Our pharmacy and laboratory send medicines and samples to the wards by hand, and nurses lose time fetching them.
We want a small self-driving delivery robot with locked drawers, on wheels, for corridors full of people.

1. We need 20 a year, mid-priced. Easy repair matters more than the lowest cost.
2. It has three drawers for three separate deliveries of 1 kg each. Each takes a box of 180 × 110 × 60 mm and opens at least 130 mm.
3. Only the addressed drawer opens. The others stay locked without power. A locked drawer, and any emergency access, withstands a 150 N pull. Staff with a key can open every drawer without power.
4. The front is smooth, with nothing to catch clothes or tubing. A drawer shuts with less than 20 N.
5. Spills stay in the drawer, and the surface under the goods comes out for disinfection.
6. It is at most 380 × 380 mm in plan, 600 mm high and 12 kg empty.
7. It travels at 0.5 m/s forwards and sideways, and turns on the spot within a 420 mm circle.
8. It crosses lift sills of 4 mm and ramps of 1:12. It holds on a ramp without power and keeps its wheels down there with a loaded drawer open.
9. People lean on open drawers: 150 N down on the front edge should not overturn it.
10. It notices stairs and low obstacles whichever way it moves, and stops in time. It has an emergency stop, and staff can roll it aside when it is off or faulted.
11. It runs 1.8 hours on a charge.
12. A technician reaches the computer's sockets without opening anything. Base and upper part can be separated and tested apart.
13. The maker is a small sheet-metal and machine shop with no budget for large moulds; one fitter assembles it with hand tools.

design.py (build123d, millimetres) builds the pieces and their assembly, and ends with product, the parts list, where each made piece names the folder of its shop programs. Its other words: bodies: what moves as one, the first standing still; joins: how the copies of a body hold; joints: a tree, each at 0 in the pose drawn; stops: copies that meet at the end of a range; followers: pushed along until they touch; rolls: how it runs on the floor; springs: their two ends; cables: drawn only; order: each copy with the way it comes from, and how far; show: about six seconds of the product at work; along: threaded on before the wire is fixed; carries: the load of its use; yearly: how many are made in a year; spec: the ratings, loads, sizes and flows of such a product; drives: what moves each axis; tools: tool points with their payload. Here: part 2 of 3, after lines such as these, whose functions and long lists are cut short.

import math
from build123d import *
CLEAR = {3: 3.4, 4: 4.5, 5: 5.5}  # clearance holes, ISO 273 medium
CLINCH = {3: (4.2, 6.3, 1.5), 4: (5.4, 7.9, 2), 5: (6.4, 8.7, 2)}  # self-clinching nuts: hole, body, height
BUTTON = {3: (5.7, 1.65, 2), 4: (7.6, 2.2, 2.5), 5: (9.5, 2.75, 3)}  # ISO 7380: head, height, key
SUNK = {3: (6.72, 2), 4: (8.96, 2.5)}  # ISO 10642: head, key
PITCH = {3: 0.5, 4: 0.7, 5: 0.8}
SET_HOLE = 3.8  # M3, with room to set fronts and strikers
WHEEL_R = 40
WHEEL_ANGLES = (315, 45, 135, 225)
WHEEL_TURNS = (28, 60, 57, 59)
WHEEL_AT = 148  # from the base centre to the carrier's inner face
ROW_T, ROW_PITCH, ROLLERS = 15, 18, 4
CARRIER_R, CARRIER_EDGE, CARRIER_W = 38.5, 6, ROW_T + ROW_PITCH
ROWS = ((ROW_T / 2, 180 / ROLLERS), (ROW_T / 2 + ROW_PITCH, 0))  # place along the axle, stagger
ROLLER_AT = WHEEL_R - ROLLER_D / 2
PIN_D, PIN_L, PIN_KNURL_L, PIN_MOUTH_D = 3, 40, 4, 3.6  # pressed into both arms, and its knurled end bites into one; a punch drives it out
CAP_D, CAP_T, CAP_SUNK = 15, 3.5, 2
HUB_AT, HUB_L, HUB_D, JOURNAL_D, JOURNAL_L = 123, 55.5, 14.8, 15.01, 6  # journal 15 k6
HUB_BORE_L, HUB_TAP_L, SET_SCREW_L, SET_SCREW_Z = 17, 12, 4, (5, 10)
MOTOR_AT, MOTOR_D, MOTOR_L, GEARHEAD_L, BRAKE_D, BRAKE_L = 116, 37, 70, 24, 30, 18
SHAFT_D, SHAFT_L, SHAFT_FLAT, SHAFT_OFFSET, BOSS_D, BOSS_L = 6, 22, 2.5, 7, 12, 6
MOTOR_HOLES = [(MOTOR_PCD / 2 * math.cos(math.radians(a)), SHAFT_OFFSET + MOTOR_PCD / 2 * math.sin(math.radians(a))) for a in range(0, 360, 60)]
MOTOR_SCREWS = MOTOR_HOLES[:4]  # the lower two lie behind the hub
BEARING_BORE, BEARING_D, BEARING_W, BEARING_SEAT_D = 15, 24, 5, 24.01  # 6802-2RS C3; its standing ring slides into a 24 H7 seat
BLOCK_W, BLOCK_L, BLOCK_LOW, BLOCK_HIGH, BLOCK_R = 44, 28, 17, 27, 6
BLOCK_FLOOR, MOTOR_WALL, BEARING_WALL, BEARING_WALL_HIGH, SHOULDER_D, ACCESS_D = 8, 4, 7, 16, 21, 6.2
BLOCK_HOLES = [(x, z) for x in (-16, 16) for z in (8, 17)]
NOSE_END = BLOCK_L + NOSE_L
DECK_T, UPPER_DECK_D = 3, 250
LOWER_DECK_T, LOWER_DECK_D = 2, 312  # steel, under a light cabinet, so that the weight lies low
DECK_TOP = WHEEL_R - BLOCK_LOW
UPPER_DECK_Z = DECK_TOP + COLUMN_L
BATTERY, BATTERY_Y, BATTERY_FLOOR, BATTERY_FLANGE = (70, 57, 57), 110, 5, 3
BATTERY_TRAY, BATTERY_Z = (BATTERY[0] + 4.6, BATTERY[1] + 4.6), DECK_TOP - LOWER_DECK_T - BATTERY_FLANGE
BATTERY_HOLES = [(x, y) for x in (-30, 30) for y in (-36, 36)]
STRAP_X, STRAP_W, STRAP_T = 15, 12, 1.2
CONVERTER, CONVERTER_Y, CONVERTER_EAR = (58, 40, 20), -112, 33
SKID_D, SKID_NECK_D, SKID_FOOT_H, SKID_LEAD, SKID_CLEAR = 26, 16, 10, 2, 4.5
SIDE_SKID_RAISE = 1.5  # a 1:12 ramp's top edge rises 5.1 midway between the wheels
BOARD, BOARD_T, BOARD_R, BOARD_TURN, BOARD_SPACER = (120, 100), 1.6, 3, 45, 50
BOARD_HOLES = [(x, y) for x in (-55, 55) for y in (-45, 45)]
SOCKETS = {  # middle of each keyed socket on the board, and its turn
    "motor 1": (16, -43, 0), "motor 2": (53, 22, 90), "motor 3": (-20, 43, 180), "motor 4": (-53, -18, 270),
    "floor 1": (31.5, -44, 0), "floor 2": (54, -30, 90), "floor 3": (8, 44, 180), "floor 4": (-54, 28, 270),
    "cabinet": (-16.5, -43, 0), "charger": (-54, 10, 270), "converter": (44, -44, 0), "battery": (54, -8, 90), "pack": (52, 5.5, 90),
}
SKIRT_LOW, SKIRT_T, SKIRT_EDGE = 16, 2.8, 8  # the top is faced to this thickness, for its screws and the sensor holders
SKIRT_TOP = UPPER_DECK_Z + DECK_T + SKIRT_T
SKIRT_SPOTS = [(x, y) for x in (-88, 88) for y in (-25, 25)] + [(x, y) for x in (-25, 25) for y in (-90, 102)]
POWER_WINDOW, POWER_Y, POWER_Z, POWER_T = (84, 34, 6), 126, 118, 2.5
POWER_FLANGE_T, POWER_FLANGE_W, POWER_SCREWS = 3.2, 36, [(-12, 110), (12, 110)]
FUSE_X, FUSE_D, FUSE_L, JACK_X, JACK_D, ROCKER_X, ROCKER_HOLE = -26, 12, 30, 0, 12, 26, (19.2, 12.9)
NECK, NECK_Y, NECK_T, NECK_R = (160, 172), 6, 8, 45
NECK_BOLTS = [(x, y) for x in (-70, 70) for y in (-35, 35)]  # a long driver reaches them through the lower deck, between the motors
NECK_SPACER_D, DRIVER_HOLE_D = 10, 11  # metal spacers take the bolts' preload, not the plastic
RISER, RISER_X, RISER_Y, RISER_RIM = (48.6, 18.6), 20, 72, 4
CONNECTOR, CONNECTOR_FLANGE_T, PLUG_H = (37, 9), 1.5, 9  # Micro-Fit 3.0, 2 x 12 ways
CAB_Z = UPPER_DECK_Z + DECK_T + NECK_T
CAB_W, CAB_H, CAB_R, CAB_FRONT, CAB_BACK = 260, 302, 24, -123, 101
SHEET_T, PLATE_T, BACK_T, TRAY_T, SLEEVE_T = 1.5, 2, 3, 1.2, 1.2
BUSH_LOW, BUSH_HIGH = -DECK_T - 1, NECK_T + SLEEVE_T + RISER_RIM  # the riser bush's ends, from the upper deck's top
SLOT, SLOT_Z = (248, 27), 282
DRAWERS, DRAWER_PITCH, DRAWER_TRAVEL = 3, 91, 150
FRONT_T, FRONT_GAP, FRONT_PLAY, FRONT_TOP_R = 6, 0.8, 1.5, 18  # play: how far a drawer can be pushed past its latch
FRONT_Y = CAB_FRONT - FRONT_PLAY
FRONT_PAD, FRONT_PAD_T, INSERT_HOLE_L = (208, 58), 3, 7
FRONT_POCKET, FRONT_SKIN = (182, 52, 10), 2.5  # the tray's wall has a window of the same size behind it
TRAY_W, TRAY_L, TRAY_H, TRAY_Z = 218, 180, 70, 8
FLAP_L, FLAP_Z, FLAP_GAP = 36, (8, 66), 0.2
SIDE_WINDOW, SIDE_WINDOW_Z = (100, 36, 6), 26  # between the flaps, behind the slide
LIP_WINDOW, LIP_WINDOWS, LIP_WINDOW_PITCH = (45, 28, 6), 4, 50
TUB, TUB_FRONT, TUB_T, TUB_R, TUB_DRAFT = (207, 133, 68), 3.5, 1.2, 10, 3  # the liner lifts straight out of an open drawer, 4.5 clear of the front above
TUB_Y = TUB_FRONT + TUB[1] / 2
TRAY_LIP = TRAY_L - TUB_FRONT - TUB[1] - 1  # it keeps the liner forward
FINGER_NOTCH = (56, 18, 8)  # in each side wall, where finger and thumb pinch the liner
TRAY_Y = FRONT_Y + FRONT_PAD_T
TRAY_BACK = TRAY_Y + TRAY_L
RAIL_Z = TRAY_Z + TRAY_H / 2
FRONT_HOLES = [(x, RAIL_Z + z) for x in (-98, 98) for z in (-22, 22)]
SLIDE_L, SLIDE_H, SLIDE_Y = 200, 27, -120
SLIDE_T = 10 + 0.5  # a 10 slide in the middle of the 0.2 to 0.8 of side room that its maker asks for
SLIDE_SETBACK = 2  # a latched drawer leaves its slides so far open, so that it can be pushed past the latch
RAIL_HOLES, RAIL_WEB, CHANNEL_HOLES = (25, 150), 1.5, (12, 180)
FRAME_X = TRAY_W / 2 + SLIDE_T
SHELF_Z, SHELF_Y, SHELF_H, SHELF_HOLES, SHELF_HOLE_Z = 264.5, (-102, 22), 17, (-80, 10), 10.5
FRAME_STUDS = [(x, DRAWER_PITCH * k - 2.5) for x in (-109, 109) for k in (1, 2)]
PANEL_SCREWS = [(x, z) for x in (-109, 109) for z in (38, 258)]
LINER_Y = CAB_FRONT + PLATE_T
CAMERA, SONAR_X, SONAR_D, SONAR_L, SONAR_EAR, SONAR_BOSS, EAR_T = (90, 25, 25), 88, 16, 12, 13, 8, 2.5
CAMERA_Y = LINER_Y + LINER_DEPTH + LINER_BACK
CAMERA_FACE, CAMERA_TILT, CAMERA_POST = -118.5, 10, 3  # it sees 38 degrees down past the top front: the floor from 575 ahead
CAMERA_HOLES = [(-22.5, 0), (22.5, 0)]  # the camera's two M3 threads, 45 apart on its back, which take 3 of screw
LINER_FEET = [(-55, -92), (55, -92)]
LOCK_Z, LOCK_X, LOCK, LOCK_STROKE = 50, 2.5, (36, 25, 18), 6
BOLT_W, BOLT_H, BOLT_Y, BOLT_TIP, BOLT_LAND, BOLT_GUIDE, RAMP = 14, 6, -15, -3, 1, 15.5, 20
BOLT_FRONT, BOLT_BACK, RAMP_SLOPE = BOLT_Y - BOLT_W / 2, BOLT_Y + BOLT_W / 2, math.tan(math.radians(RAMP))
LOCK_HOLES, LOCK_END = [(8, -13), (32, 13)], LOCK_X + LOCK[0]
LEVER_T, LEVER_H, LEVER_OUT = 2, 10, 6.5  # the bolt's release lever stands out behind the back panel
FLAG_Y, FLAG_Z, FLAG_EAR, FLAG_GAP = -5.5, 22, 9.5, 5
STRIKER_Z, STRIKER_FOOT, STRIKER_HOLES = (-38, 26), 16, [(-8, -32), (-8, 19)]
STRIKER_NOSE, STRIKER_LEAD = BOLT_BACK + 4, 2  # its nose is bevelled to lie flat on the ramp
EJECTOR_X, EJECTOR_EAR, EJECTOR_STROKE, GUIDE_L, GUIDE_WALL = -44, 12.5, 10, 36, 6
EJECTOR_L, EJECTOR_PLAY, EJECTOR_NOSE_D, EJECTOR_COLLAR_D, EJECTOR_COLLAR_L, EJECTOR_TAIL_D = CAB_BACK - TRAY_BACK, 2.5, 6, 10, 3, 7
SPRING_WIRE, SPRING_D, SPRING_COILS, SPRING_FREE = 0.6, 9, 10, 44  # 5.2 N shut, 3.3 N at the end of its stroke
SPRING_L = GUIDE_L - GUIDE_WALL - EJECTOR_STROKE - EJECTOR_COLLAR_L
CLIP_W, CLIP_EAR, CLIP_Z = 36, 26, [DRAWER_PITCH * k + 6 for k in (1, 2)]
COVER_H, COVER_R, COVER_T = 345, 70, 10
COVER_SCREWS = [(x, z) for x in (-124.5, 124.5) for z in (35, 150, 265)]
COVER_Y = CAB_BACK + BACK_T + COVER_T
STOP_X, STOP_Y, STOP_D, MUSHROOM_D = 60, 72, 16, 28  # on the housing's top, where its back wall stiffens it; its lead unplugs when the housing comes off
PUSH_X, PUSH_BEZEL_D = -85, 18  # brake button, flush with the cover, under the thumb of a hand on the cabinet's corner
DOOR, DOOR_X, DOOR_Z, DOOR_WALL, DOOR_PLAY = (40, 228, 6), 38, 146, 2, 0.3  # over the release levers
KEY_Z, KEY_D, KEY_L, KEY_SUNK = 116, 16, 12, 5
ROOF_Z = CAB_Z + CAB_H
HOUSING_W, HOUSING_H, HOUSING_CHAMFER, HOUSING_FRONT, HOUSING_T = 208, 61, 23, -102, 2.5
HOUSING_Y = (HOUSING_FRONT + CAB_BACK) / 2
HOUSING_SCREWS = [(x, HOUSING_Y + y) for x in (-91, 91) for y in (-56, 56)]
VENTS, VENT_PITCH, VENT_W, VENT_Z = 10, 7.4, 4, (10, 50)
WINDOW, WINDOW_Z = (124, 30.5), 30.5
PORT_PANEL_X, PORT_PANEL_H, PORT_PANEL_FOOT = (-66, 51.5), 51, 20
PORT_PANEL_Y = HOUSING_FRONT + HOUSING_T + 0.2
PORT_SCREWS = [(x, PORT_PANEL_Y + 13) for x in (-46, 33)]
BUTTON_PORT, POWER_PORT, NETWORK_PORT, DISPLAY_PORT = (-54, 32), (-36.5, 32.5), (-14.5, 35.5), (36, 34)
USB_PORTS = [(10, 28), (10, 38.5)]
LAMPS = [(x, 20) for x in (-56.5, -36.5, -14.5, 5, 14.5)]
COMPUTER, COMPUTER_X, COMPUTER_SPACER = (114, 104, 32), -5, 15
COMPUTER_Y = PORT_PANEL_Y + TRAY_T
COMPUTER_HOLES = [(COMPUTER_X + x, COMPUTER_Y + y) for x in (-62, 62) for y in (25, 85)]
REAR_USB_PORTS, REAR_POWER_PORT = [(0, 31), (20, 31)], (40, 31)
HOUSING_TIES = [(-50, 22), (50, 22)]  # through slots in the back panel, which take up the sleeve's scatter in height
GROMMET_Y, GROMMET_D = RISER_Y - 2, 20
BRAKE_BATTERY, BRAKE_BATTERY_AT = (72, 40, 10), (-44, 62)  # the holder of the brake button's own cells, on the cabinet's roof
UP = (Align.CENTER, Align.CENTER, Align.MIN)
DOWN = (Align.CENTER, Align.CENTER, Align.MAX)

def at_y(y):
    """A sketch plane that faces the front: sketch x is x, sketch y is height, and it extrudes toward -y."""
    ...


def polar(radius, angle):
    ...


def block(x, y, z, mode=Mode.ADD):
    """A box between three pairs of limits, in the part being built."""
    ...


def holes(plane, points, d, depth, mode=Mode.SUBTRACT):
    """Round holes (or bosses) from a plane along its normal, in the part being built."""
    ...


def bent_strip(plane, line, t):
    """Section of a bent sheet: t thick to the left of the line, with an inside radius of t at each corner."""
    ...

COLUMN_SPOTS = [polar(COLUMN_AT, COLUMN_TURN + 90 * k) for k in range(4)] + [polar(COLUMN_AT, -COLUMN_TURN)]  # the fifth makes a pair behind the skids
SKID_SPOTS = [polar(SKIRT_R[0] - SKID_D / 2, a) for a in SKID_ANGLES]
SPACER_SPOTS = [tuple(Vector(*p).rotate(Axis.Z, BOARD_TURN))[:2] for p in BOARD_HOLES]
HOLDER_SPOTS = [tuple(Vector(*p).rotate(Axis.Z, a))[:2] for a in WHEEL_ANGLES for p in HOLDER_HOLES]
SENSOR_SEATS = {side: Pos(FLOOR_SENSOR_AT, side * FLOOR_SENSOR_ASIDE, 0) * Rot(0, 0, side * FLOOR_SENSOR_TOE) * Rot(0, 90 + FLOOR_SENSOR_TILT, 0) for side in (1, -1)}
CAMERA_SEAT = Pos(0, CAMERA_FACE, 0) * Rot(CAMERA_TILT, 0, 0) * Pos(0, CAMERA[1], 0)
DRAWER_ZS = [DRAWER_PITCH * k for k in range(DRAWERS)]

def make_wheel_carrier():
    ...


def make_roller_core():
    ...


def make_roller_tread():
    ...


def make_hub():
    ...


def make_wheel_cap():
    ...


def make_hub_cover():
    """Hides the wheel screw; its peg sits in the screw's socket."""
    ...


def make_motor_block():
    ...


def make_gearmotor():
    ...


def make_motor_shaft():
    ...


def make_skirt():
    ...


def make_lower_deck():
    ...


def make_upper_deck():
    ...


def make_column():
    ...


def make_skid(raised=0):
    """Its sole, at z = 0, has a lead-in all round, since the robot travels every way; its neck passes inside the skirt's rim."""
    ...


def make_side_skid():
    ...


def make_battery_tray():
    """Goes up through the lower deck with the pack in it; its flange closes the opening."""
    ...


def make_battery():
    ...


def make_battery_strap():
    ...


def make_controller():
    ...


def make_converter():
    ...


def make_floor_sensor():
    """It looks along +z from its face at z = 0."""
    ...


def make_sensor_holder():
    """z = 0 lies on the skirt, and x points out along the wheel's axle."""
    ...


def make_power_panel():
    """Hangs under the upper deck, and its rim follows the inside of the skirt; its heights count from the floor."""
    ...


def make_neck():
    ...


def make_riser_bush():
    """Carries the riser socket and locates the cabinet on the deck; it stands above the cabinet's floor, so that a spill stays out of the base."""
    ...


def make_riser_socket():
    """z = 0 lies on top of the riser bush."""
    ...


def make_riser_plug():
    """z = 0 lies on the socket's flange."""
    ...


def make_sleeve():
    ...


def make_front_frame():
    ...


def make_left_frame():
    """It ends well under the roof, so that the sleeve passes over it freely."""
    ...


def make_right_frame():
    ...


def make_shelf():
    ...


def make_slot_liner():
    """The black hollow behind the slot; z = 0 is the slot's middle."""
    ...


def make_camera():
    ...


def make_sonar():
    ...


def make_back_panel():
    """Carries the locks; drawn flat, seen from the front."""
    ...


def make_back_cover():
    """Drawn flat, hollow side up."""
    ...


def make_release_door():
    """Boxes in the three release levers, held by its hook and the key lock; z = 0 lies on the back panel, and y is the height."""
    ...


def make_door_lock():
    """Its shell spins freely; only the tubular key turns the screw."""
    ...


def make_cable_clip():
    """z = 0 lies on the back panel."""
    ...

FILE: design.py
# ---------------------------------------------------------------- drawers
def make_tray():
    """The end walls' flaps carry the nuts of the rail screws and a lip stiffens the back, so that a pull on the lock bends nothing.

    Floor and back wall are closed: with the liner out, they keep a hand from the locked drawer below and from the locks.
    """
    w, t, relief = TRAY_W / 2, TRAY_T, 4
    flap_x = w - t - FLAP_GAP
    with BuildPart() as tray:
        sides = bent_strip(at_y(TRAY_L), [(-w, TRAY_H), (-w, 0), (w, 0), (w, TRAY_H)], t)
        extrude(sides, amount=TRAY_L, dir=(0, -1, 0))
        for y in ((0, relief), (TRAY_L - relief, TRAY_L)):
            block((-w, w), y, (0, relief), Mode.SUBTRACT)
        ends = bent_strip(Plane.YZ.offset(relief - w), [(0, TRAY_H), (0, 0), (TRAY_L, 0), (TRAY_L, TRAY_H), (TRAY_L - TRAY_LIP, TRAY_H)], t)
        extrude(ends, amount=2 * (w - relief), dir=(1, 0, 0))
        for line in ([(-flap_x, FLAP_L), (-flap_x, 0), (flap_x, 0), (flap_x, FLAP_L)],
                     [(flap_x, TRAY_L - FLAP_L), (flap_x, TRAY_L), (-flap_x, TRAY_L), (-flap_x, TRAY_L - FLAP_L)]):
            extrude(bent_strip(Plane.XY.offset(FLAP_Z[0]), line, t), amount=FLAP_Z[1] - FLAP_Z[0], dir=(0, 0, 1))
        holes(Plane.YZ.offset(-w), [(SLIDE_Y - TRAY_Y + y, TRAY_H / 2) for y in RAIL_HOLES], CLINCH[4][0], TRAY_W)
        with BuildSketch(at_y(t)):  # windows lighten the front wall, the sides and the lip
            with Locations((0, TRAY_H / 2)):
                RectangleRounded(*FRONT_POCKET)
        extrude(amount=t, mode=Mode.SUBTRACT)
        with BuildSketch(Plane.YZ):
            with Locations((TRAY_L / 2, SIDE_WINDOW_Z)):
                RectangleRounded(*SIDE_WINDOW)
        extrude(amount=w, both=True, mode=Mode.SUBTRACT)
        with BuildSketch(Plane.XY.offset(TRAY_H)):
            with Locations((0, TRAY_L - TRAY_LIP / 2)), GridLocations(LIP_WINDOW_PITCH, 1, LIP_WINDOWS, 1):
                RectangleRounded(*LIP_WINDOW)
        extrude(amount=-t, mode=Mode.SUBTRACT)
        with BuildSketch(Plane.YZ):
            with Locations((TUB_Y, TRAY_H)):
                RectangleRounded(FINGER_NOTCH[0], 2 * FINGER_NOTCH[1], FINGER_NOTCH[2])
        extrude(amount=w, both=True, mode=Mode.SUBTRACT)
        fillet([e for e in tray.edges().filter_by(Axis.X).group_by(Axis.Z)[-1] if abs(e.center().Y - TUB_Y) < FINGER_NOTCH[0]], 3)
        front_screws = [(x, z - TRAY_Z) for x, z in FRONT_HOLES]
        holes(at_y(t), front_screws, SET_HOLE, t)
        holes(at_y(TRAY_L), front_screws, CLEAR[4], t)  # a long driver passes to the front's screws
        holes(at_y(TRAY_L), [(x, LOCK_Z - TRAY_Z + z) for x, z in STRIKER_HOLES], CLINCH[3][0], t)
    return tray.part


def tub(inset=0, beyond=0):
    """The tray liner's body, or with an inset the room inside it; it may run on beyond the rim."""
    (w, l, h), lean = TUB, math.tan(math.radians(TUB_DRAFT))
    with BuildPart() as body:
        with BuildSketch(Plane.XY.offset(inset)):
            less = inset + (h - inset) * lean
            RectangleRounded(w - 2 * less, l - 2 * less, TUB_R - inset)
        extrude(amount=h + beyond - inset, taper=-TUB_DRAFT)
        fillet(body.edges().group_by(Axis.Z)[0], 6 - inset)
    return body.part


def make_tray_liner():
    """A seamless tub: it keeps a spill in, covers the tray's screws, and comes out to be disinfected."""
    outside, room = tub(), tub(TUB_T, 1)
    with BuildPart() as liner:
        add(outside)
        add(room, mode=Mode.SUBTRACT)
    return liner.part


def front_outline(low_r, high_r):
    """A drawer front seen from behind, with its lower and upper corner radii."""
    with BuildSketch() as outline:
        with Locations((0, DRAWER_PITCH / 2)):
            Rectangle(CAB_W, DRAWER_PITCH - FRONT_GAP)
        fillet(outline.vertices().group_by(Axis.Y)[0], low_r)
        fillet(outline.vertices().group_by(Axis.Y)[-1], high_r)
    return outline.sketch


FRONT_CORNERS = {"bottom": (CAB_R, 0.5), "middle": (0.5, 0.5), "top": (0.5, FRONT_TOP_R)}


def drawer_front(which):
    """Drawn flat, face down; the pad on its back takes the inserts."""
    with BuildPart() as front:
        extrude(front_outline(*FRONT_CORNERS[which]), amount=FRONT_T)
        with BuildSketch(Plane.XY.offset(FRONT_T)):
            with Locations((0, RAIL_Z)):
                RectangleRounded(*FRONT_PAD, 8)
        extrude(amount=FRONT_PAD_T)
        with BuildSketch(Plane.XY.offset(FRONT_SKIN)):
            with Locations((0, RAIL_Z)):
                RectangleRounded(*FRONT_POCKET)
        extrude(amount=FRONT_T + FRONT_PAD_T, mode=Mode.SUBTRACT)
        holes(Plane.XY.offset(FRONT_T + FRONT_PAD_T), FRONT_HOLES, 4, -INSERT_HOLE_L)
    return front.part


def make_bottom_front():
    return drawer_front("bottom")


def make_middle_front():
    return drawer_front("middle")


def make_top_front():
    return drawer_front("top")


def make_slide_channel():
    """Fixed member of a ball slide; x = 0 is the tray's side."""
    with BuildPart() as channel:
        block((1, SLIDE_T), (0, SLIDE_L), (-SLIDE_H / 2, SLIDE_H / 2))
        block((0, 6.5), (0, SLIDE_L), (-8.05, 8.05), Mode.SUBTRACT)
        block((1.95, 4.05), (0, SLIDE_L), (-10.05, 10.05), Mode.SUBTRACT)
        stop = SLIDE_L - DRAWER_TRAVEL - SLIDE_SETBACK - 4
        block((5.2, 6.5), (stop - 4, stop), (-4, 4))
        holes(Plane.YZ.offset(SLIDE_T), [(y, 0) for y in CHANNEL_HOLES], 4, 6.5 - SLIDE_T)
        holes(Plane.YZ, [(y - SLIDE_SETBACK, 0) for y in RAIL_HOLES], 8.5, SLIDE_T)  # the rail screws pass
    return channel.part


def make_slide_rail():
    with BuildPart() as rail:
        block((0, 5), (0, SLIDE_L), (-8, 8))
        block((2, 4), (0, SLIDE_L), (-10, 10))
        block((5, 6.3), (SLIDE_L - 4, SLIDE_L), (-4, 4))
        holes(Plane.YZ, [(y, 0) for y in RAIL_HOLES], CLEAR[4], RAIL_WEB)
        holes(Plane.YZ.offset(RAIL_WEB), [(y, 0) for y in RAIL_HOLES], 8.5, 5)
    return rail.part


def make_striker():
    """Its window takes the bolt, and its upper corner breaks the beam of the drawer switch."""
    foot, t, (low, high), tongue = TRAY_BACK - CAB_BACK, SHEET_T, STRIKER_Z, BOLT_H / 2 + 5
    window = BOLT_FRONT - 2 * FRONT_PLAY
    with BuildPart() as striker:
        line = [(-STRIKER_FOOT, foot), (t / 2, foot), (t / 2, STRIKER_NOSE)]
        extrude(bent_strip(Plane.XY.offset(low), line, t), amount=high - low, dir=(0, 0, 1))
        with BuildSketch(Plane.YZ):
            Polygon((foot + 3 * t, low), (0, low), (0, -tongue), (BOLT_FRONT, -tongue), align=None)
        extrude(amount=t, both=True, mode=Mode.SUBTRACT)
        block((-t, t), (FLAG_Y, 0), (tongue, high), Mode.SUBTRACT)
        block((-t, t), (window, BOLT_BACK), (-BOLT_H / 2 - 1.5, BOLT_H / 2 + 1.5), Mode.SUBTRACT)
        with BuildSketch():
            Polygon((t / 2, STRIKER_NOSE - STRIKER_LEAD), (t / 2, STRIKER_NOSE), (t / 2 - STRIKER_LEAD * RAMP_SLOPE, STRIKER_NOSE), align=None)
        extrude(amount=high, both=True, mode=Mode.SUBTRACT)
        holes(at_y(foot), STRIKER_HOLES, SET_HOLE, -t)
    return striker.part


def make_lock():
    end, play = LOCK_END, 0.05
    with BuildPart() as lock:
        block((LOCK_X, end), (-LOCK[1], 0), (-LOCK[2] / 2, LOCK[2] / 2))
        block((LOCK_X, end), (-SHEET_T, 0), (-17, 17))
        block((LOCK_X, LOCK_X + BOLT_GUIDE + LOCK_STROKE), (BOLT_FRONT - play, BOLT_BACK + play), (-BOLT_H / 2 - play, BOLT_H / 2 + play), Mode.SUBTRACT)
        holes(Plane.YZ, [(BOLT_Y, 0)], 3.1, end)
        holes(at_y(0), LOCK_HOLES, CLEAR[3], SHEET_T)
    return lock.part


def make_lock_bolt():
    end, tail, ramp_foot = LOCK_END, LOCK_X + BOLT_GUIDE, BOLT_TIP + (BOLT_W - BOLT_LAND) * RAMP_SLOPE
    with BuildPart() as bolt:
        with BuildSketch():  # the ramp lets the striker push it aside
            Polygon((BOLT_TIP, BOLT_BACK), (BOLT_TIP, BOLT_BACK - BOLT_LAND), (ramp_foot, BOLT_FRONT), (tail, BOLT_FRONT), (tail, BOLT_BACK), align=None)
        extrude(amount=BOLT_H / 2, both=True)
        holes(Plane.YZ.offset(tail), [(BOLT_Y, 0)], 3, end - tail, Mode.ADD)
        block((end, end + LEVER_T), (BOLT_Y - 4, BACK_T + LEVER_OUT), (-LEVER_H / 2, LEVER_H / 2))
    return bolt.part


def make_drawer_switch():
    with BuildPart() as switch:
        block((-FLAG_EAR - 3, FLAG_EAR + 3), (-EAR_T, 0), (-3.15, 3.15))
        block((-6.5, 6.5), (-10.8, 0), (-3.15, 3.15))
        block((-FLAG_GAP / 2, FLAG_GAP / 2), (-10.8, -3), (-4, 4), Mode.SUBTRACT)
        holes(at_y(0), [(-FLAG_EAR, 0), (FLAG_EAR, 0)], 3.3, EAR_T)
    return switch.part


def make_ejector_guide():
    """z = 0 lies on the back panel."""
    with BuildPart() as guide:
        Cylinder(7.5, GUIDE_L, align=UP)
        chamfer(guide.edges().sort_by(Axis.Z)[-1], 1)
        with BuildSketch():
            SlotCenterToCenter(2 * EJECTOR_EAR, 9, rotation=90)
        extrude(amount=EAR_T)
        holes(Plane.XY, [(0, 0)], EJECTOR_COLLAR_D + 0.6, GUIDE_L - GUIDE_WALL)
        holes(Plane.XY, [(0, 0)], EJECTOR_NOSE_D + 0.4, GUIDE_L)
        Cone(EJECTOR_COLLAR_D / 2 + 0.8, EJECTOR_COLLAR_D / 2 + 0.3, 0.5, align=UP, mode=Mode.SUBTRACT)
        holes(Plane.XY, [(0, -EJECTOR_EAR), (0, EJECTOR_EAR)], CLEAR[3], EAR_T)
    return guide.part


def make_ejector_pin():
    with BuildPart() as pin:
        holes(Plane.XY.offset(EJECTOR_PLAY), [(0, 0)], EJECTOR_TAIL_D, SPRING_L - EJECTOR_PLAY, Mode.ADD)
        holes(Plane.XY.offset(SPRING_L), [(0, 0)], EJECTOR_COLLAR_D, EJECTOR_COLLAR_L, Mode.ADD)
        holes(Plane.XY.offset(SPRING_L), [(0, 0)], EJECTOR_NOSE_D, EJECTOR_L - SPRING_L, Mode.ADD)
        ends = pin.edges().filter_by(GeomType.CIRCLE).group_by(Axis.Z)
        chamfer(ends[0] + ends[-1], 0.5)
    return pin.part


def make_ejector_spring():
    return make_ring(SPRING_D, SPRING_D - 2 * SPRING_WIRE, SPRING_L)


# ---------------------------------------------------------------- housing and computer
def housing_section(y, inset=0):
    w, h, c = HOUSING_W / 2 - inset, HOUSING_H - inset, HOUSING_CHAMFER - inset * (2 - math.sqrt(2))
    with BuildSketch(at_y(y)) as section:
        Polygon((-w, 0), (w, 0), (w, h - c), (w - c, h), (c - w, h), (-w, h - c), align=None)
    return section.sketch


def make_housing():
    length, w = CAB_BACK - HOUSING_FRONT, HOUSING_W / 2
    with BuildPart() as housing:
        extrude(housing_section(CAB_BACK), amount=length)
        with BuildPart(mode=Mode.SUBTRACT):
            extrude(housing_section(CAB_BACK - HOUSING_T, HOUSING_T), amount=length - 2 * HOUSING_T)
            with BuildSketch():  # screw wells, tied to the side walls
                with Locations(*[(x * 1.1, y) for x, y in HOUSING_SCREWS]):
                    SlotCenterToCenter(0.2 * HOUSING_SCREWS[-1][0], 12)
            extrude(amount=HOUSING_H, mode=Mode.SUBTRACT)
        with Locations(*[(x, y, 6) for x, y in HOUSING_SCREWS]):
            Cylinder(3.6, HOUSING_H, align=UP, mode=Mode.SUBTRACT)
            with Locations((0, 0, 3.6 - SUNK[3][0] / 2)):
                CounterSinkHole(CLEAR[3] / 2, 3.6, counter_sink_angle=90)
        with BuildSketch(Plane.YZ):
            with Locations((HOUSING_Y, sum(VENT_Z) / 2)), GridLocations(VENT_PITCH, 1, VENTS, 1):
                Rectangle(VENT_W, VENT_Z[1] - VENT_Z[0])
        extrude(amount=w, both=True, mode=Mode.SUBTRACT)
        with BuildSketch(at_y(HOUSING_FRONT)):
            with Locations((0, WINDOW_Z)):
                RectangleRounded(*WINDOW, 3.5)
        extrude(amount=-HOUSING_T, mode=Mode.SUBTRACT)
        holes(at_y(CAB_BACK), HOUSING_TIES, 10, 9, Mode.ADD)  # bosses for two inserts
        holes(at_y(CAB_BACK), HOUSING_TIES, 4, INSERT_HOLE_L)
        holes(Plane.XY.offset(HOUSING_H), [(STOP_X, STOP_Y)], STOP_D + 0.3, -HOUSING_T)
    return housing.part


def port_openings(y, grow):
    """Mouths of the computer's sockets: 5.5 mm supply jack, RJ45, two USB-A, DisplayPort."""
    with BuildSketch(at_y(y)) as mouths:
        with Locations(BUTTON_PORT):
            Circle(3 + grow)
        with Locations(POWER_PORT):
            SlotOverall(9 + 2 * grow, 6.6 + 2 * grow)
        with Locations(NETWORK_PORT):
            Rectangle(15.8 + 2 * grow, 8.4 + 2 * grow)
            with Locations((0, -4)):
                Rectangle(4 + 2 * grow, 3.6 + 2 * grow)
        with Locations(*USB_PORTS):
            Rectangle(13.8 + 2 * grow, 5.2 + 2 * grow)
        with Locations(DISPLAY_PORT):
            Rectangle(16.2 + 2 * grow, 5.6 + 2 * grow)
    return mouths.sketch


def make_port_panel():
    with BuildPart() as panel:
        section = bent_strip(Plane.YZ.offset(PORT_PANEL_X[0]), [(0, PORT_PANEL_H), (0, 0), (PORT_PANEL_FOOT, 0)], TRAY_T)
        extrude(section, amount=PORT_PANEL_X[1] - PORT_PANEL_X[0], dir=(1, 0, 0))
        extrude(port_openings(TRAY_T, 0.7), amount=TRAY_T, mode=Mode.SUBTRACT)
        with BuildSketch(at_y(TRAY_T)):
            with Locations(*LAMPS, (23, 33)):
                Circle(1)
            with Locations((34, 20.5)):
                SlotOverall(4.5, 1.5)
            with Locations((-26, 45), (8.5, 45)):  # air slits
                SlotOverall(31, 1.8)
        extrude(amount=TRAY_T, mode=Mode.SUBTRACT)
        holes(Plane.XY, [(x, y - PORT_PANEL_Y) for x, y in PORT_SCREWS], CLINCH[3][0], TRAY_T)
    return panel.part


def make_computer():
    (w, l, h), ears = COMPUTER, [(x, y - COMPUTER_Y) for x, y in COMPUTER_HOLES]
    with BuildPart() as computer:
        block((COMPUTER_X - w / 2, COMPUTER_X + w / 2), (0, l), (COMPUTER_SPACER, COMPUTER_SPACER + h))
        with BuildSketch(Plane.XY.offset(COMPUTER_SPACER)):
            with Locations(*[(COMPUTER_X, y) for _, y in ears[:2]]):
                SlotCenterToCenter(ears[2][0] - ears[0][0], 8)
        extrude(amount=EAR_T)
        holes(Plane.XY.offset(COMPUTER_SPACER), ears, CLEAR[3], EAR_T)
        extrude(port_openings(0, 0), amount=-9, mode=Mode.SUBTRACT)
        holes(at_y(9), [BUTTON_PORT], 5.4, 9, Mode.ADD)
        holes(at_y(9), [POWER_PORT], 2.1, 8, Mode.ADD)
        block((DISPLAY_PORT[0] - 6.5, DISPLAY_PORT[0] + 6.5), (1, 9), (DISPLAY_PORT[1] - 0.8, DISPLAY_PORT[1] + 0.8))
        with BuildSketch(at_y(l)):  # at the back: two more USB-A and a latching 19 V inlet (Micro-Fit 3.0, 2 x 2)
            with Locations(*REAR_USB_PORTS):
                Rectangle(12.5, 5.1)
                with Locations((0, 1)):
                    Rectangle(11, 1.8, mode=Mode.SUBTRACT)
            with Locations(REAR_POWER_PORT), GridLocations(3, 3, 2, 2):
                Rectangle(2.6, 2.6)
        extrude(amount=9, mode=Mode.SUBTRACT)
    return computer.part


def make_usb_tongue():
    with BuildPart() as tongue:
        block((-6, 6), (0.2, 9), (-0.8, 2))
    return tongue.part


def make_brake_battery():
    """Four CR123A cells in an open holder; z = 0 lies on the cabinet's roof."""
    w, l, h = BRAKE_BATTERY
    with BuildPart() as pack:
        Box(w, l, h, align=UP)
        with Locations((0, 0, h)), GridLocations(17.5, 1, 4, 1):
            Cylinder(8.5, 34.5, rotation=(90, 0, 0))
    return pack.part


def make_cooler():
    with BuildPart() as cooler:
        Box(90, 62, 8, align=UP)
        with Locations((0, 0, 2)):
            with GridLocations(1, 5, 1, 12):
                Box(90, 3.4, 6, align=UP, mode=Mode.SUBTRACT)
            Cylinder(24, 6, align=UP, mode=Mode.SUBTRACT)
            Cylinder(9, 5.5, align=UP)
            with PolarLocations(15, 9):
                Box(14, 1, 5.5, rotation=(0, 0, 25), align=UP)
    return cooler.part


# ---------------------------------------------------------------- standard parts
def make_ring(outer, inner, length):
    with BuildPart() as ring:
        Cylinder(outer / 2, length, align=UP)
        Hole(inner / 2)
    return ring.part


def make_hexagon(flats, thread, length):
    """A nut, or a spacer that is tapped through."""
    with BuildPart() as nut:
        with BuildSketch():
            RegularPolygon(flats / 2, 6, major_radius=False)
            Circle(thread / 2, mode=Mode.SUBTRACT)
        extrude(amount=length)
    return nut.part


def make_lock_nut():
    body = make_hexagon(5.5, 3, 2.4)
    with BuildPart() as nut:
        add(body)
        holes(Plane.XY.offset(2.4), [(0, 0)], 5, 1.6, Mode.ADD)
        Hole(3 / 2)
    return nut.part


def make_screw(profile, key, key_depth):
    """A screw turned from its half section; its hexagon socket lies in the top face."""
    top = max(z for _, z in profile)
    with BuildPart() as screw:
        with BuildSketch(Plane.XZ):
            Polygon((0, profile[0][1]), *profile, (0, top), align=None)
        revolve(axis=Axis.Z)
        with BuildSketch(Plane.XY.offset(top)):
            RegularPolygon(key / 2, 6, major_radius=False)
        extrude(amount=-key_depth, mode=Mode.SUBTRACT)
    return screw.part


def shank(d, length):
    return [(0.38 * d, -length), (d / 2, 0.12 * d - length)]


def make_button_screw(d, length):
    head, high, key = BUTTON[d]
    return make_screw([*shank(d, length), (d / 2, 0), (head / 2, 0), (head / 2, 0.15 * high), (0.45 * head, 0.42 * high), (0.22 * head, high)], key, 0.6 * high)


def make_sunk_screw(d, length):
    head, key = SUNK[d]
    return make_screw([*shank(d, length), (d / 2, (d - head) / 2), (head / 2, 0)], key, 0.4 * d)


def make_security_screw():
    body = make_button_screw(3, 14)
    with BuildPart() as screw:
        add(body)
        Cylinder(0.4, BUTTON[3][1], align=UP)
    return screw.part


def make_set_screw():
    return make_screw([*shank(4, SET_SCREW_L), (2, 0)], 2, 2)


def make_tapping_screw():
    with BuildPart() as screw:
        with BuildSketch(Plane.XZ):
            Polygon((0, -9.5), (0.3, -9.5), (1.45, -7.2), (1.45, 0), (2.75, 0), (2.75, 1.4), (1.8, 2.4), (0, 2.4), align=None)
        revolve(axis=Axis.Z)
        with Locations((0, 0, 2.4)):
            Box(3, 0.7, 1.3, align=DOWN, mode=Mode.SUBTRACT)
            Box(0.7, 3, 1.3, align=DOWN, mode=Mode.SUBTRACT)
    return screw.part


def make_clinch_nut(d):
    hole, body, high = CLINCH[d]
    with BuildPart() as nut:
        Cylinder(body / 2, high, align=UP)
        Cylinder(hole / 2, 0.9, align=DOWN)
        Hole(d / 2)
    return nut.part


def make_stud():
    with BuildPart() as stud:
        Cylinder(1.5, 8, align=UP)
        chamfer(stud.edges().sort_by(Axis.Z)[-1], 0.35)
    return stud.part


def make_insert():
    with BuildPart() as insert:
        Cylinder(2, 6, align=DOWN)
        Hole(1.5)
    return insert.part


def make_roller_pin():
    with BuildPart() as pin:
        Cylinder(PIN_D / 2, PIN_L, align=UP)
        chamfer(pin.edges().filter_by(GeomType.CIRCLE), 0.3)
        with BuildSketch(Plane.XY.offset(PIN_L)):
            with PolarLocations(PIN_D / 2, 8):
                Rectangle(0.25, 0.25, rotation=45)
        extrude(amount=-PIN_KNURL_L, mode=Mode.SUBTRACT)
    return pin.part


def make_grommet():
    with BuildPart() as grommet:
        Cylinder(GROMMET_D / 2, SLEEVE_T, align=DOWN)
        holes(Plane.XY, [(0, 0)], GROMMET_D + 3, 1.5, Mode.ADD)
        holes(Plane.XY.offset(-SLEEVE_T), [(0, 0)], GROMMET_D + 3, -1.5, Mode.ADD)
        Hole(GROMMET_D / 2 - 2)
    return grommet.part


def make_stop_button():
    with BuildPart() as button:
        Cylinder(STOP_D / 2, 9, align=DOWN)
        Cylinder(STOP_D / 2 - 1, 28, align=DOWN)
        Cylinder(10, 4, align=UP)
        Cylinder(6, 10, align=UP)
        holes(Plane.XY.offset(10), [(0, 0)], MUSHROOM_D, 9, Mode.ADD)
        fillet(button.edges().sort_by(Axis.Z)[-1], 5)
    return button.part


def make_brake_button():
    """Its cap lies sunk in a guard, so that a wall cannot press it."""
    with BuildPart() as button:
        Cylinder(STOP_D / 2, 9, align=DOWN)
        Cylinder(STOP_D / 2 - 1, 20, align=DOWN)
        Cylinder(PUSH_BEZEL_D / 2, COVER_T, align=UP)
        chamfer(button.edges().sort_by(Axis.Z)[-1], 0.5)
        holes(Plane.XY.offset(COVER_T), [(0, 0)], PUSH_BEZEL_D - 3, -3)
        Cylinder(PUSH_BEZEL_D / 2 - 2, COVER_T - 0.5, align=UP)
    return button.part


def make_main_switch():
    with BuildPart() as switch:
        Box(21, 15, 2, align=UP)
        Box(19, 12.7, 11, align=DOWN)
        Box(7.8, 4.8, 17, align=DOWN)
        with BuildSketch(Plane.XZ):
            Polygon((-8.3, 2), (8.3, 2), (8.3, 5), (0, 3.2), (-8.3, 3), align=None)
        extrude(amount=5, both=True)
        with BuildSketch(Plane.XZ):  # snap wings
            Polygon((-10, -POWER_T), (-9.4, -9), (9.4, -9), (10, -POWER_T), align=None)
        extrude(amount=3, both=True)
    return switch.part


def make_charge_socket():
    """GX12, three pins and a key: no barrel plug fits it."""
    with BuildPart() as jack:
        Cylinder(7.5, 1.5, align=UP)
        Cylinder(JACK_D / 2, 7, align=UP)
        Cylinder(JACK_D / 2, 8, align=DOWN)
        Cylinder(4.5, 14, align=DOWN)
        holes(Plane.XY.offset(7), [(0, 0)], 9.4, -8)
        holes(Plane.XY.offset(-1), [polar(2.4, a) for a in (30, 150, 270)], 1, 6, Mode.ADD)
        block((-0.6, 0.6), (3.9, 5), (-1, 7))
    return jack.part


def make_fuse_holder():
    with BuildPart() as holder:
        Cylinder(7.5, 2, align=UP)
        Cylinder(FUSE_D / 2, 9, align=UP)
        Cylinder(FUSE_D / 2, 9, align=DOWN)
        Cylinder(FUSE_D / 2 - 1, FUSE_L, align=DOWN)
        with Locations((0, 0, 9)):
            Box(8, 1.2, 1.5, align=DOWN, mode=Mode.SUBTRACT)
    return holder.part


# ---------------------------------------------------------------- places
X, Y, Z = Vector(1, 0, 0), Vector(0, 1, 0), Vector(0, 0, 1)


def facing(x, y, z, way):
    """A place whose z points along way."""
    return Location(Plane((x, y, z), x_dir=Y if abs(way.X) else X, z_dir=way))


CABINET, ROOF = Pos(0, 0, CAB_Z), Pos(0, 0, ROOF_Z)
AXLES = [Location(Plane((0, 0, WHEEL_R), x_dir=polar(1, a + 90), z_dir=polar(1, a))) for a in WHEEL_ANGLES]
MOTORS = [axle * Pos(0, 0, MOTOR_AT) for axle in AXLES]
SPUN = [axle * Rot(0, 0, turn) for axle, turn in zip(AXLES, WHEEL_TURNS)]

ROLLER_PLACES = [spun * Rot(0, 0, stagger + 360 / ROLLERS * k) * facing(ROLLER_AT, 0, WHEEL_AT + z, -Y) for spun in SPUN for z, stagger in ROWS for k in range(ROLLERS)]
BEARINGS = [motor * Pos(0, 0, NOSE_END - BEARING_W) for motor in MOTORS]
CAP_AT = WHEEL_AT + CARRIER_W - CAP_SUNK
HOLDERS = [Pos(0, 0, SKIRT_TOP) * Rot(0, 0, a) for a in WHEEL_ANGLES]
RISER_TOP = Pos(RISER_X, RISER_Y, UPPER_DECK_Z + DECK_T + BUSH_HIGH)
BATTERY_SEAT = Pos(0, BATTERY_Y, BATTERY_Z)
CONTROLLER = Pos(0, 0, DECK_TOP + BOARD_SPACER) * Rot(0, 0, BOARD_TURN)
LEVELS = [CAB_Z + z for z in DRAWER_ZS]
LOCKS = [Pos(0, CAB_BACK, z + LOCK_Z) for z in LEVELS]
EJECTORS = [lock * facing(EJECTOR_X, 0, 0, -Y) for lock in LOCKS]
SLIDES = [Pos(side * TRAY_W / 2, SLIDE_Y, z + RAIL_Z) * Rot(0, 90 - 90 * side, 0) for z in LEVELS for side in (1, -1)]
FRONTS = [Location(Plane((0, FRONT_Y - FRONT_T, z), x_dir=-X, z_dir=Y)) for z in LEVELS]
SENSOR_Z = CAB_Z + SLOT_Z
SONARS = [facing(x, CAMERA_Y + SONAR_BOSS, SENSOR_Z, -Y) for x in (-SONAR_X, SONAR_X)] + [facing(0, CAB_BACK, SENSOR_Z, Y)]
CAMERA_PLACE = Pos(0, 0, SENSOR_Z) * CAMERA_SEAT
CLIPS = [facing(RISER_X, CAB_BACK, CAB_Z + z, -Y) for z in CLIP_Z]
SHELF_SIDES = [(side, y, CAB_Z + SHELF_Z + SHELF_HOLE_Z) for side in (1, -1) for y in SHELF_HOLES]

if __name__ == "__main__":
    carrier, core, tread, roller_pin, hub, cap = make_wheel_carrier(), make_roller_core(), make_roller_tread(), make_roller_pin(), make_hub(), make_wheel_cap()
    motor_block, gearmotor, motor_shaft = make_motor_block(), make_gearmotor(), make_motor_shaft()
    outer_ring, inner_ring = make_ring(BEARING_D, 18.1, BEARING_W), make_ring(17.9, BEARING_BORE, BEARING_W)
    column, floor_sensor, strap, sonar, clip = make_column(), make_floor_sensor(), make_battery_strap(), make_sonar(), make_cable_clip()
    tray, channel, rail, striker = make_tray(), make_slide_channel(), make_slide_rail(), make_striker()
    lock, bolt, drawer_switch, tongue = make_lock(), make_lock_bolt(), make_drawer_switch(), make_usb_tongue()
    guide, ejector, spring = make_ejector_guide(), make_ejector_pin(), make_ejector_spring()
    holder, liner, neck_spacer, security_screw = make_sensor_holder(), make_tray_liner(), make_ring(NECK_SPACER_D, 5.3, NECK_T), make_security_screw()
    hub_cover, panel_nut, flap_x = make_hub_cover(), make_hexagon(15, JACK_D, 3), -2 * TRAY_T - FLAP_GAP
    board_spacer, computer_spacer = make_hexagon(5.5, 3, BOARD_SPACER), make_hexagon(5.5, 3, COMPUTER_SPACER)
    m3 = {length: make_button_screw(3, length) for length in (5, 6, 8)}
    m4 = {length: make_button_screw(4, length) for length in (5, 6, 8, 10)}
    m5 = {length: make_button_screw(5, length) for length in (12, 16)}
    stud, nut, button_nut = make_stud(), make_lock_nut(), make_hexagon(19, STOP_D, 3)
    clinch = {d: make_clinch_nut(d) for d in CLINCH}
    set_screw, tapping, insert, wheel_screw, housing_screw = make_set_screw(), make_tapping_screw(), make_insert(), make_sunk_screw(4, 12), make_sunk_screw(3, 12)
    skid, side_skid = make_skid(), make_side_skid()
    under_deck, under_roof, on_deck = DECK_TOP - LOWER_DECK_T, ROOF_Z - SLEEVE_T, UPPER_DECK_Z + DECK_T

    assembly = Compound(children=[
        Pos(0, 0, under_deck) * make_lower_deck(),  # Lower deck-1
        *[Pos(x, y, SKID_CLEAR + SIDE_SKID_RAISE) * side_skid for x, y in SKID_SPOTS[-2:]],  # Side skid
        *[Pos(x, y, SKID_CLEAR) * skid for x, y in SKID_SPOTS[:-2]],  # Skid
        *[Pos(x, y, DECK_TOP) * tapping for x, y in SKID_SPOTS],  # Skid screw
        *[p * motor_block for p in MOTORS],  # Motor block
        *[p * facing(x, -BLOCK_LOW - LOWER_DECK_T, z, -Y) * m4[10] for p in MOTORS for x, z in BLOCK_HOLES],  # Block screw
        *[p * gearmotor for p in MOTORS],  # Gearmotor
        *[p * Pos(0, 0, MOTOR_AT) * motor_shaft for p in SPUN],  # Motor shaft
        *[p * Pos(x, y, MOTOR_WALL) * m3[8] for p in MOTORS for x, y in MOTOR_SCREWS],  # Motor screw
        *[p * outer_ring for p in BEARINGS],  # Bearing outer ring
        *[p * inner_ring for p in BEARINGS],  # Bearing inner ring
        *[p * Pos(0, 0, HUB_AT) * hub for p in SPUN],  # Hub
        *[p * Rot(0, 0, a) * facing(r + SET_SCREW_L, 0, HUB_AT + z, X) * set_screw for p in SPUN for a, r, z in zip((0, 90), (SHAFT_FLAT, SHAFT_D / 2 - 0.01), SET_SCREW_Z)],  # Set screw
        *[p * Pos(0, 0, WHEEL_AT) * carrier for p in SPUN],  # Wheel carrier
        *[p * core for p in ROLLER_PLACES],  # Roller core
        *[p * tread for p in ROLLER_PLACES],  # Roller tread
        *[p * Pos(0, 0, -PIN_L / 2) * roller_pin for p in ROLLER_PLACES],  # Roller pin
        *[p * Pos(0, 0, CAP_AT) * cap for p in SPUN],  # Wheel cap
        *[p * Pos(0, 0, CAP_AT + CAP_T) * wheel_screw for p in SPUN],  # Wheel screw
        *[p * Pos(0, 0, CAP_AT + CAP_T) * hub_cover for p in SPUN],  # Hub cover
        *[p * holder for p in HOLDERS],  # Sensor holder
        *[p * seat * floor_sensor for p in HOLDERS for seat in SENSOR_SEATS.values()],  # Floor sensor
        *[Pos(x, y, SKIRT_TOP + EAR_T) * m3[8] for x, y in HOLDER_SPOTS],  # Floor sensor screw
        BATTERY_SEAT * make_battery_tray(),  # Battery tray-1
        *[BATTERY_SEAT * facing(x, y, 0, -Z) * m3[6] for x, y in BATTERY_HOLES],  # Battery tray screw
        BATTERY_SEAT * Pos(0, 0, BATTERY_FLOOR) * make_battery(),  # Battery-1
        *[BATTERY_SEAT * Pos(x, 0, 0) * strap for x in (-STRAP_X, STRAP_X)],  # Battery strap
        Pos(0, CONVERTER_Y, DECK_TOP) * make_converter(),  # Converter-1
        *[Pos(x, CONVERTER_Y, DECK_TOP + EAR_T) * m3[6] for x in (-CONVERTER_EAR, CONVERTER_EAR)],  # Converter screw
        *[Pos(x, y, DECK_TOP) * board_spacer for x, y in SPACER_SPOTS],  # Board spacer
        *[facing(x, y, under_deck, -Z) * m3[8] for x, y in SPACER_SPOTS],  # Spacer screw
        CONTROLLER * make_controller(),  # Controller-1
        *[CONTROLLER * Pos(x, y, BOARD_T) * m3[6] for x, y in BOARD_HOLES],  # Board screw
        *[Pos(x, y, DECK_TOP) * column for x, y in COLUMN_SPOTS],  # Column
        *[facing(x, y, z, way) * m5[12] for z, way in ((under_deck, -Z), (on_deck, Z)) for x, y in COLUMN_SPOTS],  # Column screw
        Pos(0, 0, UPPER_DECK_Z) * make_upper_deck(),  # Upper deck-1
        *[facing(x, y, UPPER_DECK_Z, -Z) * m5[16] for x, y in NECK_BOLTS],  # Neck bolt
        Pos(0, 0, SKIRT_LOW) * make_skirt(),  # Skirt-1
        *[Pos(x, y, SKIRT_TOP) * m3[6] for x, y in SKIRT_SPOTS],  # Skirt screw
        Pos(0, 0, on_deck) * make_neck(),  # Neck-1
        *[Pos(x, y, on_deck) * neck_spacer for x, y in NECK_BOLTS],  # Neck spacer
        Pos(RISER_X, RISER_Y, on_deck) * make_riser_bush(),  # Riser bush-1
        RISER_TOP * make_riser_socket(),  # Riser socket-1
        RISER_TOP * Pos(0, 0, CONNECTOR_FLANGE_T) * make_riser_plug(),  # Riser plug-1
        make_power_panel(),  # Power panel-1
        *[facing(x, y, UPPER_DECK_Z - POWER_FLANGE_T, -Z) * m3[6] for x, y in POWER_SCREWS],  # Power panel screw
        facing(ROCKER_X, POWER_Y, POWER_Z, Y) * make_main_switch(),  # Main switch-1
        facing(JACK_X, POWER_Y, POWER_Z, Y) * make_charge_socket(),  # Charge socket-1
        facing(JACK_X, POWER_Y - POWER_T, POWER_Z, -Y) * panel_nut,  # Charge socket nut-1
        facing(FUSE_X, POWER_Y, POWER_Z, Y) * make_fuse_holder(),  # Fuse holder-1
        facing(FUSE_X, POWER_Y - POWER_T, POWER_Z, -Y) * panel_nut,  # Fuse holder nut-1
        CABINET * make_sleeve(),  # Sleeve-1
        facing(0, LINER_Y, CAB_Z, -Y) * make_front_frame(),  # Front frame-1
        CABINET * make_left_frame(),  # Left frame-1
        CABINET * make_right_frame(),  # Right frame-1
        *[facing(x, CAB_FRONT, CAB_Z + z, Y) * stud for x, z in FRAME_STUDS],  # Frame stud
        *[facing(x, LINER_Y + SHEET_T, CAB_Z + z, Y) * nut for x, z in FRAME_STUDS],  # Stud nut
        *[Pos(x, y, CAB_Z + SLEEVE_T + SHEET_T) * clinch[5] for x, y in NECK_BOLTS],  # Foot nut
        *[facing(x, y, under_roof, -Z) * clinch[3] for x, y in HOUSING_SCREWS],  # Roof nut
        *[facing(x, CAB_BACK - SHEET_T, CAB_Z + z, -Y) * clinch[4] for x, z in PANEL_SCREWS],  # Panel nut
        CABINET * Pos(0, 0, SHELF_Z) * make_shelf(),  # Shelf-1
        *[facing(side * (FRAME_X - SHEET_T), y, z, X * -side) * clinch[3] for side, y, z in SHELF_SIDES],  # Shelf nut
        *[facing(side * (FRAME_X + SHEET_T), y, z, X * side) * m3[6] for side, y, z in SHELF_SIDES],  # Shelf screw
        Pos(0, 0, SENSOR_Z) * make_slot_liner(),  # Slot liner-1
        *[facing(x, y, CAB_Z + SHELF_Z, -Z) * tapping for x, y in LINER_FEET],  # Liner screw
        CAMERA_PLACE * make_camera(),  # Camera-1
        *[CAMERA_PLACE * facing(x, CAMERA_POST, z, Y) * m3[6] for x, z in CAMERA_HOLES],  # Camera screw
        *[p * sonar for p in SONARS],  # Sonar
        *[p * facing(x, 0, -EAR_T, -Z) * tapping for p in SONARS[:2] for x in (-SONAR_EAR, SONAR_EAR)],  # Front sonar screw
        *[SONARS[2] * facing(x, 0, -EAR_T, -Z) * m3[6] for x in (-SONAR_EAR, SONAR_EAR)],  # Rear sonar screw
        *[p * Pos(0, SLIDE_SETBACK, 0) * channel for p in SLIDES],  # Slide channel
        *[p * rail for p in SLIDES],  # Slide rail
        *[p * facing(SLIDE_T + SHEET_T, SLIDE_SETBACK + y, 0, X) * m4[5] for p in SLIDES for y in CHANNEL_HOLES],  # Channel screw
        *[p * facing(RAIL_WEB, y, 0, X) * m4[6] for p in SLIDES for y in RAIL_HOLES],  # Rail screw
        *[p * facing(flap_x, y, 0, -X) * clinch[4] for p in SLIDES for y in RAIL_HOLES],  # Rail nut
        *[Pos(0, TRAY_Y, z + TRAY_Z) * tray for z in LEVELS],  # Tray
        *[Pos(0, TRAY_Y + TUB_Y, z + TRAY_Z + TRAY_T) * liner for z in LEVELS],  # Tray liner
        FRONTS[0] * make_bottom_front(),  # Bottom front-1
        FRONTS[1] * make_middle_front(),  # Middle front-1
        FRONTS[2] * make_top_front(),  # Top front-1
        *[facing(x, TRAY_Y, level + z, Y) * insert for level in LEVELS for x, z in FRONT_HOLES],  # Front insert
        *[facing(x, TRAY_Y + TRAY_T, level + z, Y) * m3[6] for level in LEVELS for x, z in FRONT_HOLES],  # Front screw
        *[p * striker for p in LOCKS],  # Striker
        *[p * facing(x, TRAY_BACK + SHEET_T - CAB_BACK, z, Y) * m3[5] for p in LOCKS for x, z in STRIKER_HOLES],  # Striker screw
        *[p * facing(x, TRAY_BACK - TRAY_T - CAB_BACK, z, -Y) * clinch[3] for p in LOCKS for x, z in STRIKER_HOLES],  # Striker nut
        facing(0, CAB_BACK + BACK_T, CAB_Z, -Y) * make_back_panel(),  # Back panel-1
        *[facing(x, CAB_BACK + BACK_T, CAB_Z + z, Y) * m4[8] for x, z in PANEL_SCREWS],  # Panel screw
        *[p * lock for p in LOCKS],  # Lock
        *[p * bolt for p in LOCKS],  # Lock bolt
        *[p * facing(x, -SHEET_T, z, -Y) * m3[5] for p in LOCKS for x, z in LOCK_HOLES],  # Lock screw
        *[p * Pos(0, 0, FLAG_Z) * drawer_switch for p in LOCKS],  # Drawer switch
        *[p * facing(x, -EAR_T, FLAG_Z, -Y) * m3[6] for p in LOCKS for x in (-FLAG_EAR, FLAG_EAR)],  # Drawer switch screw
        *[p * guide for p in EJECTORS],  # Ejector guide
        *[p * ejector for p in EJECTORS],  # Ejector pin
        *[p * spring for p in EJECTORS],  # Ejector spring
        *[p * Pos(0, y, EAR_T) * m3[6] for p in EJECTORS for y in (-EJECTOR_EAR, EJECTOR_EAR)],  # Guide screw
        *[p * clip for p in CLIPS],  # Cable clip
        *[p * Pos(x, 0, EAR_T) * m3[6] for p in CLIPS for x in (-CLIP_EAR, CLIP_EAR)],  # Clip screw
        facing(0, COVER_Y, CAB_Z, -Y) * make_back_cover(),  # Back cover-1
        *[facing(x, COVER_Y, CAB_Z + z, Y) * security_screw for x, z in COVER_SCREWS],  # Cover screw
        facing(DOOR_X, CAB_BACK + BACK_T, CAB_Z + DOOR_Z, Y) * Rot(0, 0, 180) * make_release_door(),  # Release door-1
        facing(DOOR_X, COVER_Y - KEY_SUNK, CAB_Z + KEY_Z, Y) * make_door_lock(),  # Door lock-1
        facing(DOOR_X, CAB_BACK, CAB_Z + KEY_Z, -Y) * clinch[5],  # Door nut-1
        ROOF * Pos(STOP_X, STOP_Y, HOUSING_H) * make_stop_button(),  # Stop button-1
        facing(STOP_X, STOP_Y, ROOF_Z + HOUSING_H - HOUSING_T, -Z) * button_nut,  # Stop button nut-1
        facing(PUSH_X, CAB_BACK + BACK_T, SENSOR_Z, Y) * make_brake_button(),  # Brake button-1
        facing(PUSH_X, CAB_BACK, SENSOR_Z, -Y) * button_nut,  # Brake button nut-1
        ROOF * Pos(RISER_X, GROMMET_Y, 0) * make_grommet(),  # Grommet-1
        ROOF * Pos(*BRAKE_BATTERY_AT, 0) * make_brake_battery(),  # Brake battery-1
        ROOF * Pos(0, PORT_PANEL_Y, 0) * make_port_panel(),  # Port panel-1
        *[ROOF * Pos(x, y, TRAY_T) * clinch[3] for x, y in PORT_SCREWS],  # Port panel nut
        *[ROOF * Pos(x, y, 0) * computer_spacer for x, y in COMPUTER_HOLES],  # Computer spacer
        *[facing(x, y, under_roof, -Z) * m3[6] for x, y in COMPUTER_HOLES + PORT_SCREWS],  # Roof screw
        ROOF * Pos(0, COMPUTER_Y, 0) * make_computer(),  # Computer-1
        *[ROOF * Pos(x, COMPUTER_Y, z) * tongue for x, z in USB_PORTS],  # USB tongue
        ROOF * Pos(COMPUTER_X, COMPUTER_Y + COMPUTER[1] - 32, COMPUTER_SPACER + COMPUTER[2]) * make_cooler(),  # Cooler-1
        *[ROOF * Pos(x, y, COMPUTER_SPACER + EAR_T) * m3[8] for x, y in COMPUTER_HOLES],  # Computer screw
        ROOF * make_housing(),  # Housing-1
        *[ROOF * Pos(x, y, 6) * housing_screw for x, y in HOUSING_SCREWS],  # Housing screw
        *[ROOF * facing(x, CAB_BACK, z, Y) * insert for x, z in HOUSING_TIES],  # Housing insert
        *[ROOF * facing(x, CAB_BACK + BACK_T, z, Y) * m3[8] for x, z in HOUSING_TIES],  # Tie screw
    ])


# ---------------------------------------------------------------- product
def made(name, material, finish, **more):
    return {name: {"folder": name.lower().replace(" ", "_"), "material": material, "finish": finish, **more}}


def bought(what, *names, **more):
    return {name: {"bought": what, **more} for name in names}


def tapped(d, start, end, male=False, pitch=None):
    return {"male": male, "d": d, "pitch": pitch or PITCH[d], "from": list(start), "to": list(end)}


def copies(name, count, lot=0):
    """Names of the lot-th run of count copies."""
    return [f"{name}-{lot * count + k + 1}" for k in range(count)]


def point(place, x=0, y=0, z=0):
    return [round(v, 4) for v in (place * Pos(x, y, z)).position]


def way(place, x=0, y=0, z=1):
    return [round(v, 6) for v in (place * Pos(x, y, z)).position - place.position]


def put(names, start, travel=30, **more):
    return {"put": [names] if isinstance(names, str) else names, "from": list(start), "travel": travel, **more}


def lead(d, finish, *corners):
    """A cable along straight runs, bent round each corner at a little over three diameters."""
    points = [Vector(*c) for c in corners]
    ways = [(b - a).normalized() for a, b in zip(points, points[1:])]
    stations = [(points[0], ways[0])]
    for corner, before, after in zip(points[1:], ways, ways[1:]):
        run = 3.3 * d * math.tan(math.radians(before.get_angle(after)) / 2)
        stations += [(corner - before * run, before), (corner + after * run, after)]
    stations.append((points[-1], ways[-1]))
    return {"d": d, "finish": finish, "through": [["chassis", [round(v, 2) for v in p], [round(v, 4) for v in w]] for p, w in stations]}


def plug(name, rise=24, aside=0):
    """A lead's first two points: its plug on the controller, and straight above it."""
    x, y, _ = SOCKETS[name]
    return point(CONTROLLER, x, y + aside, BOARD_T + 6), point(CONTROLLER, x, y + aside, BOARD_T + 6 + rise)


def loom(lane, z, aside=0):
    """A cabinet lead's first two points: the riser plug, and a height in its lane through the clips."""
    return point(RISER_TOP, lane - RISER_X, aside, CONNECTOR_FLANGE_T + PLUG_H), (lane, RISER_Y + aside, z)


SILVER, BLACK = "#b4b5ba paint", "#1b1b1d plastic"
AL_SHEET, AL_BAR = "aluminium 5052-H32", "aluminium 6061-T6"
GEARMOTOR = "DC gear motor 37D 12 V 50:1 with Hall encoder and spring-applied brake, 230 rpm, 1.3 N m and 3.2 A at stall; the brake holds 0.5 N m at the output"
SLIDE = "steel ball slide 27 x 10 x 200, 152 travel, channel tapped M4"
SOLENOID = "solenoid bolt lock 9 to 13 V, 6 ohm coil for pulses, 9 N at 9 V, 6 stroke, 2 N return spring, slam bolt with a 20 degree ramp, with release lever"
MINI_PC = "mini computer 19 V 20 W with fan cooler"
STOP = "emergency stop button 16 mm, latching, two normally closed contacts, 30 V 3 A"

pieces = {
    **made("Wheel carrier", "PA12", "#e9bb16 plastic"),
    **made("Roller core", "PA6", "white plastic"),
    **made("Roller tread", "TPU", "#ececec plastic"),
    **made("Hub", AL_BAR, "aluminium"),
    **made("Wheel cap", AL_BAR, "aluminium"),
    **made("Motor block", AL_BAR, "black anodised aluminium"),
    **made("Lower deck", "structural steel S355", "black paint"),
    **made("Upper deck", AL_SHEET, "aluminium"),
    **made("Column", AL_BAR, "aluminium"),
    **made("Skirt", "ABS", "#9fa1a6 paint"),
    **made("Battery tray", "PA12", BLACK),
    **made("Sensor holder", "PA12", "#0c0c0d plastic"),
    **made("Power panel", "PA12", BLACK),
    **made("Controller", "FR4", "green"),
    **made("Neck", "ABS", BLACK),
    **made("Riser bush", "PA12", BLACK),
    **made("Sleeve", AL_SHEET, SILVER),
    **made("Front frame", AL_SHEET, SILVER),
    **made("Left frame", AL_SHEET, "aluminium"),
    **made("Right frame", AL_SHEET, "aluminium"),
    **made("Shelf", AL_SHEET, "aluminium"),
    **made("Slot liner", "PA12", "#0c0c0d plastic"),
    **made("Back panel", AL_SHEET, "black paint"),
    **made("Back cover", "ABS", BLACK),
    **made("Release door", AL_BAR, "black anodised aluminium"),
    **made("Cable clip", "PA12", BLACK),
    **made("Tray", AL_SHEET, "aluminium"),
    **made("Tray liner", "PP", "white plastic"),
    **made("Bottom front", "ABS", SILVER),
    **made("Middle front", "ABS", SILVER),
    **made("Top front", "ABS", SILVER),
    **made("Striker", "stainless steel 304", "stainless steel"),
    **made("Ejector guide", "PA12", BLACK),
    **made("Ejector pin", "brass C360", "brass"),
    **made("Ejector spring", "stainless steel 304", "stainless steel"),
    **made("Housing", "PETG", "#333335 plastic"),
    **made("Port panel", AL_SHEET, "#efefef paint"),
    **made("Skid", "acetal (POM)", BLACK),
    **made("Side skid", "acetal (POM)", BLACK),
    **bought(GEARMOTOR, "Gearmotor", finish="steel", grams=238, threads=[tapped(3, (x, y, 0), (x, y, -6)) for x, y in MOTOR_HOLES]),
    **bought(GEARMOTOR, "Motor shaft", finish="steel", grams=7),
    **bought("BEARING 6802", "Bearing outer ring", "Bearing inner ring"),
    **bought("knurled steel pin 3 x 40, straight knurl 3.3 x 4 at one end", "Roller pin", finish="steel", grams=2.2),
    **bought("infrared time-of-flight sensor 5 V 0.1 A, 4 x 4 zones over 60 x 60 degrees, with ribbon lead", "Floor sensor", finish=BLACK, grams=1),
    **bought("ultrasonic range sensor 3.3 V 15 mA", "Sonar", finish="#0c0c0d plastic", grams=8),
    **bought("USB depth camera 5 V 2 W", "Camera", finish="#0c0c0d plastic", grams=72, threads=[tapped(3, (x, 0, z), (x, -4, z)) for x, z in CAMERA_HOLES]),
    **bought("lithium-ion battery pack 3S3P 11.1 V 10.5 Ah with 20 A protection, thermistor, XT30 outlet and a charge inlet fused at 5 A", "Battery", finish="#2a5caa plastic", grams=460),
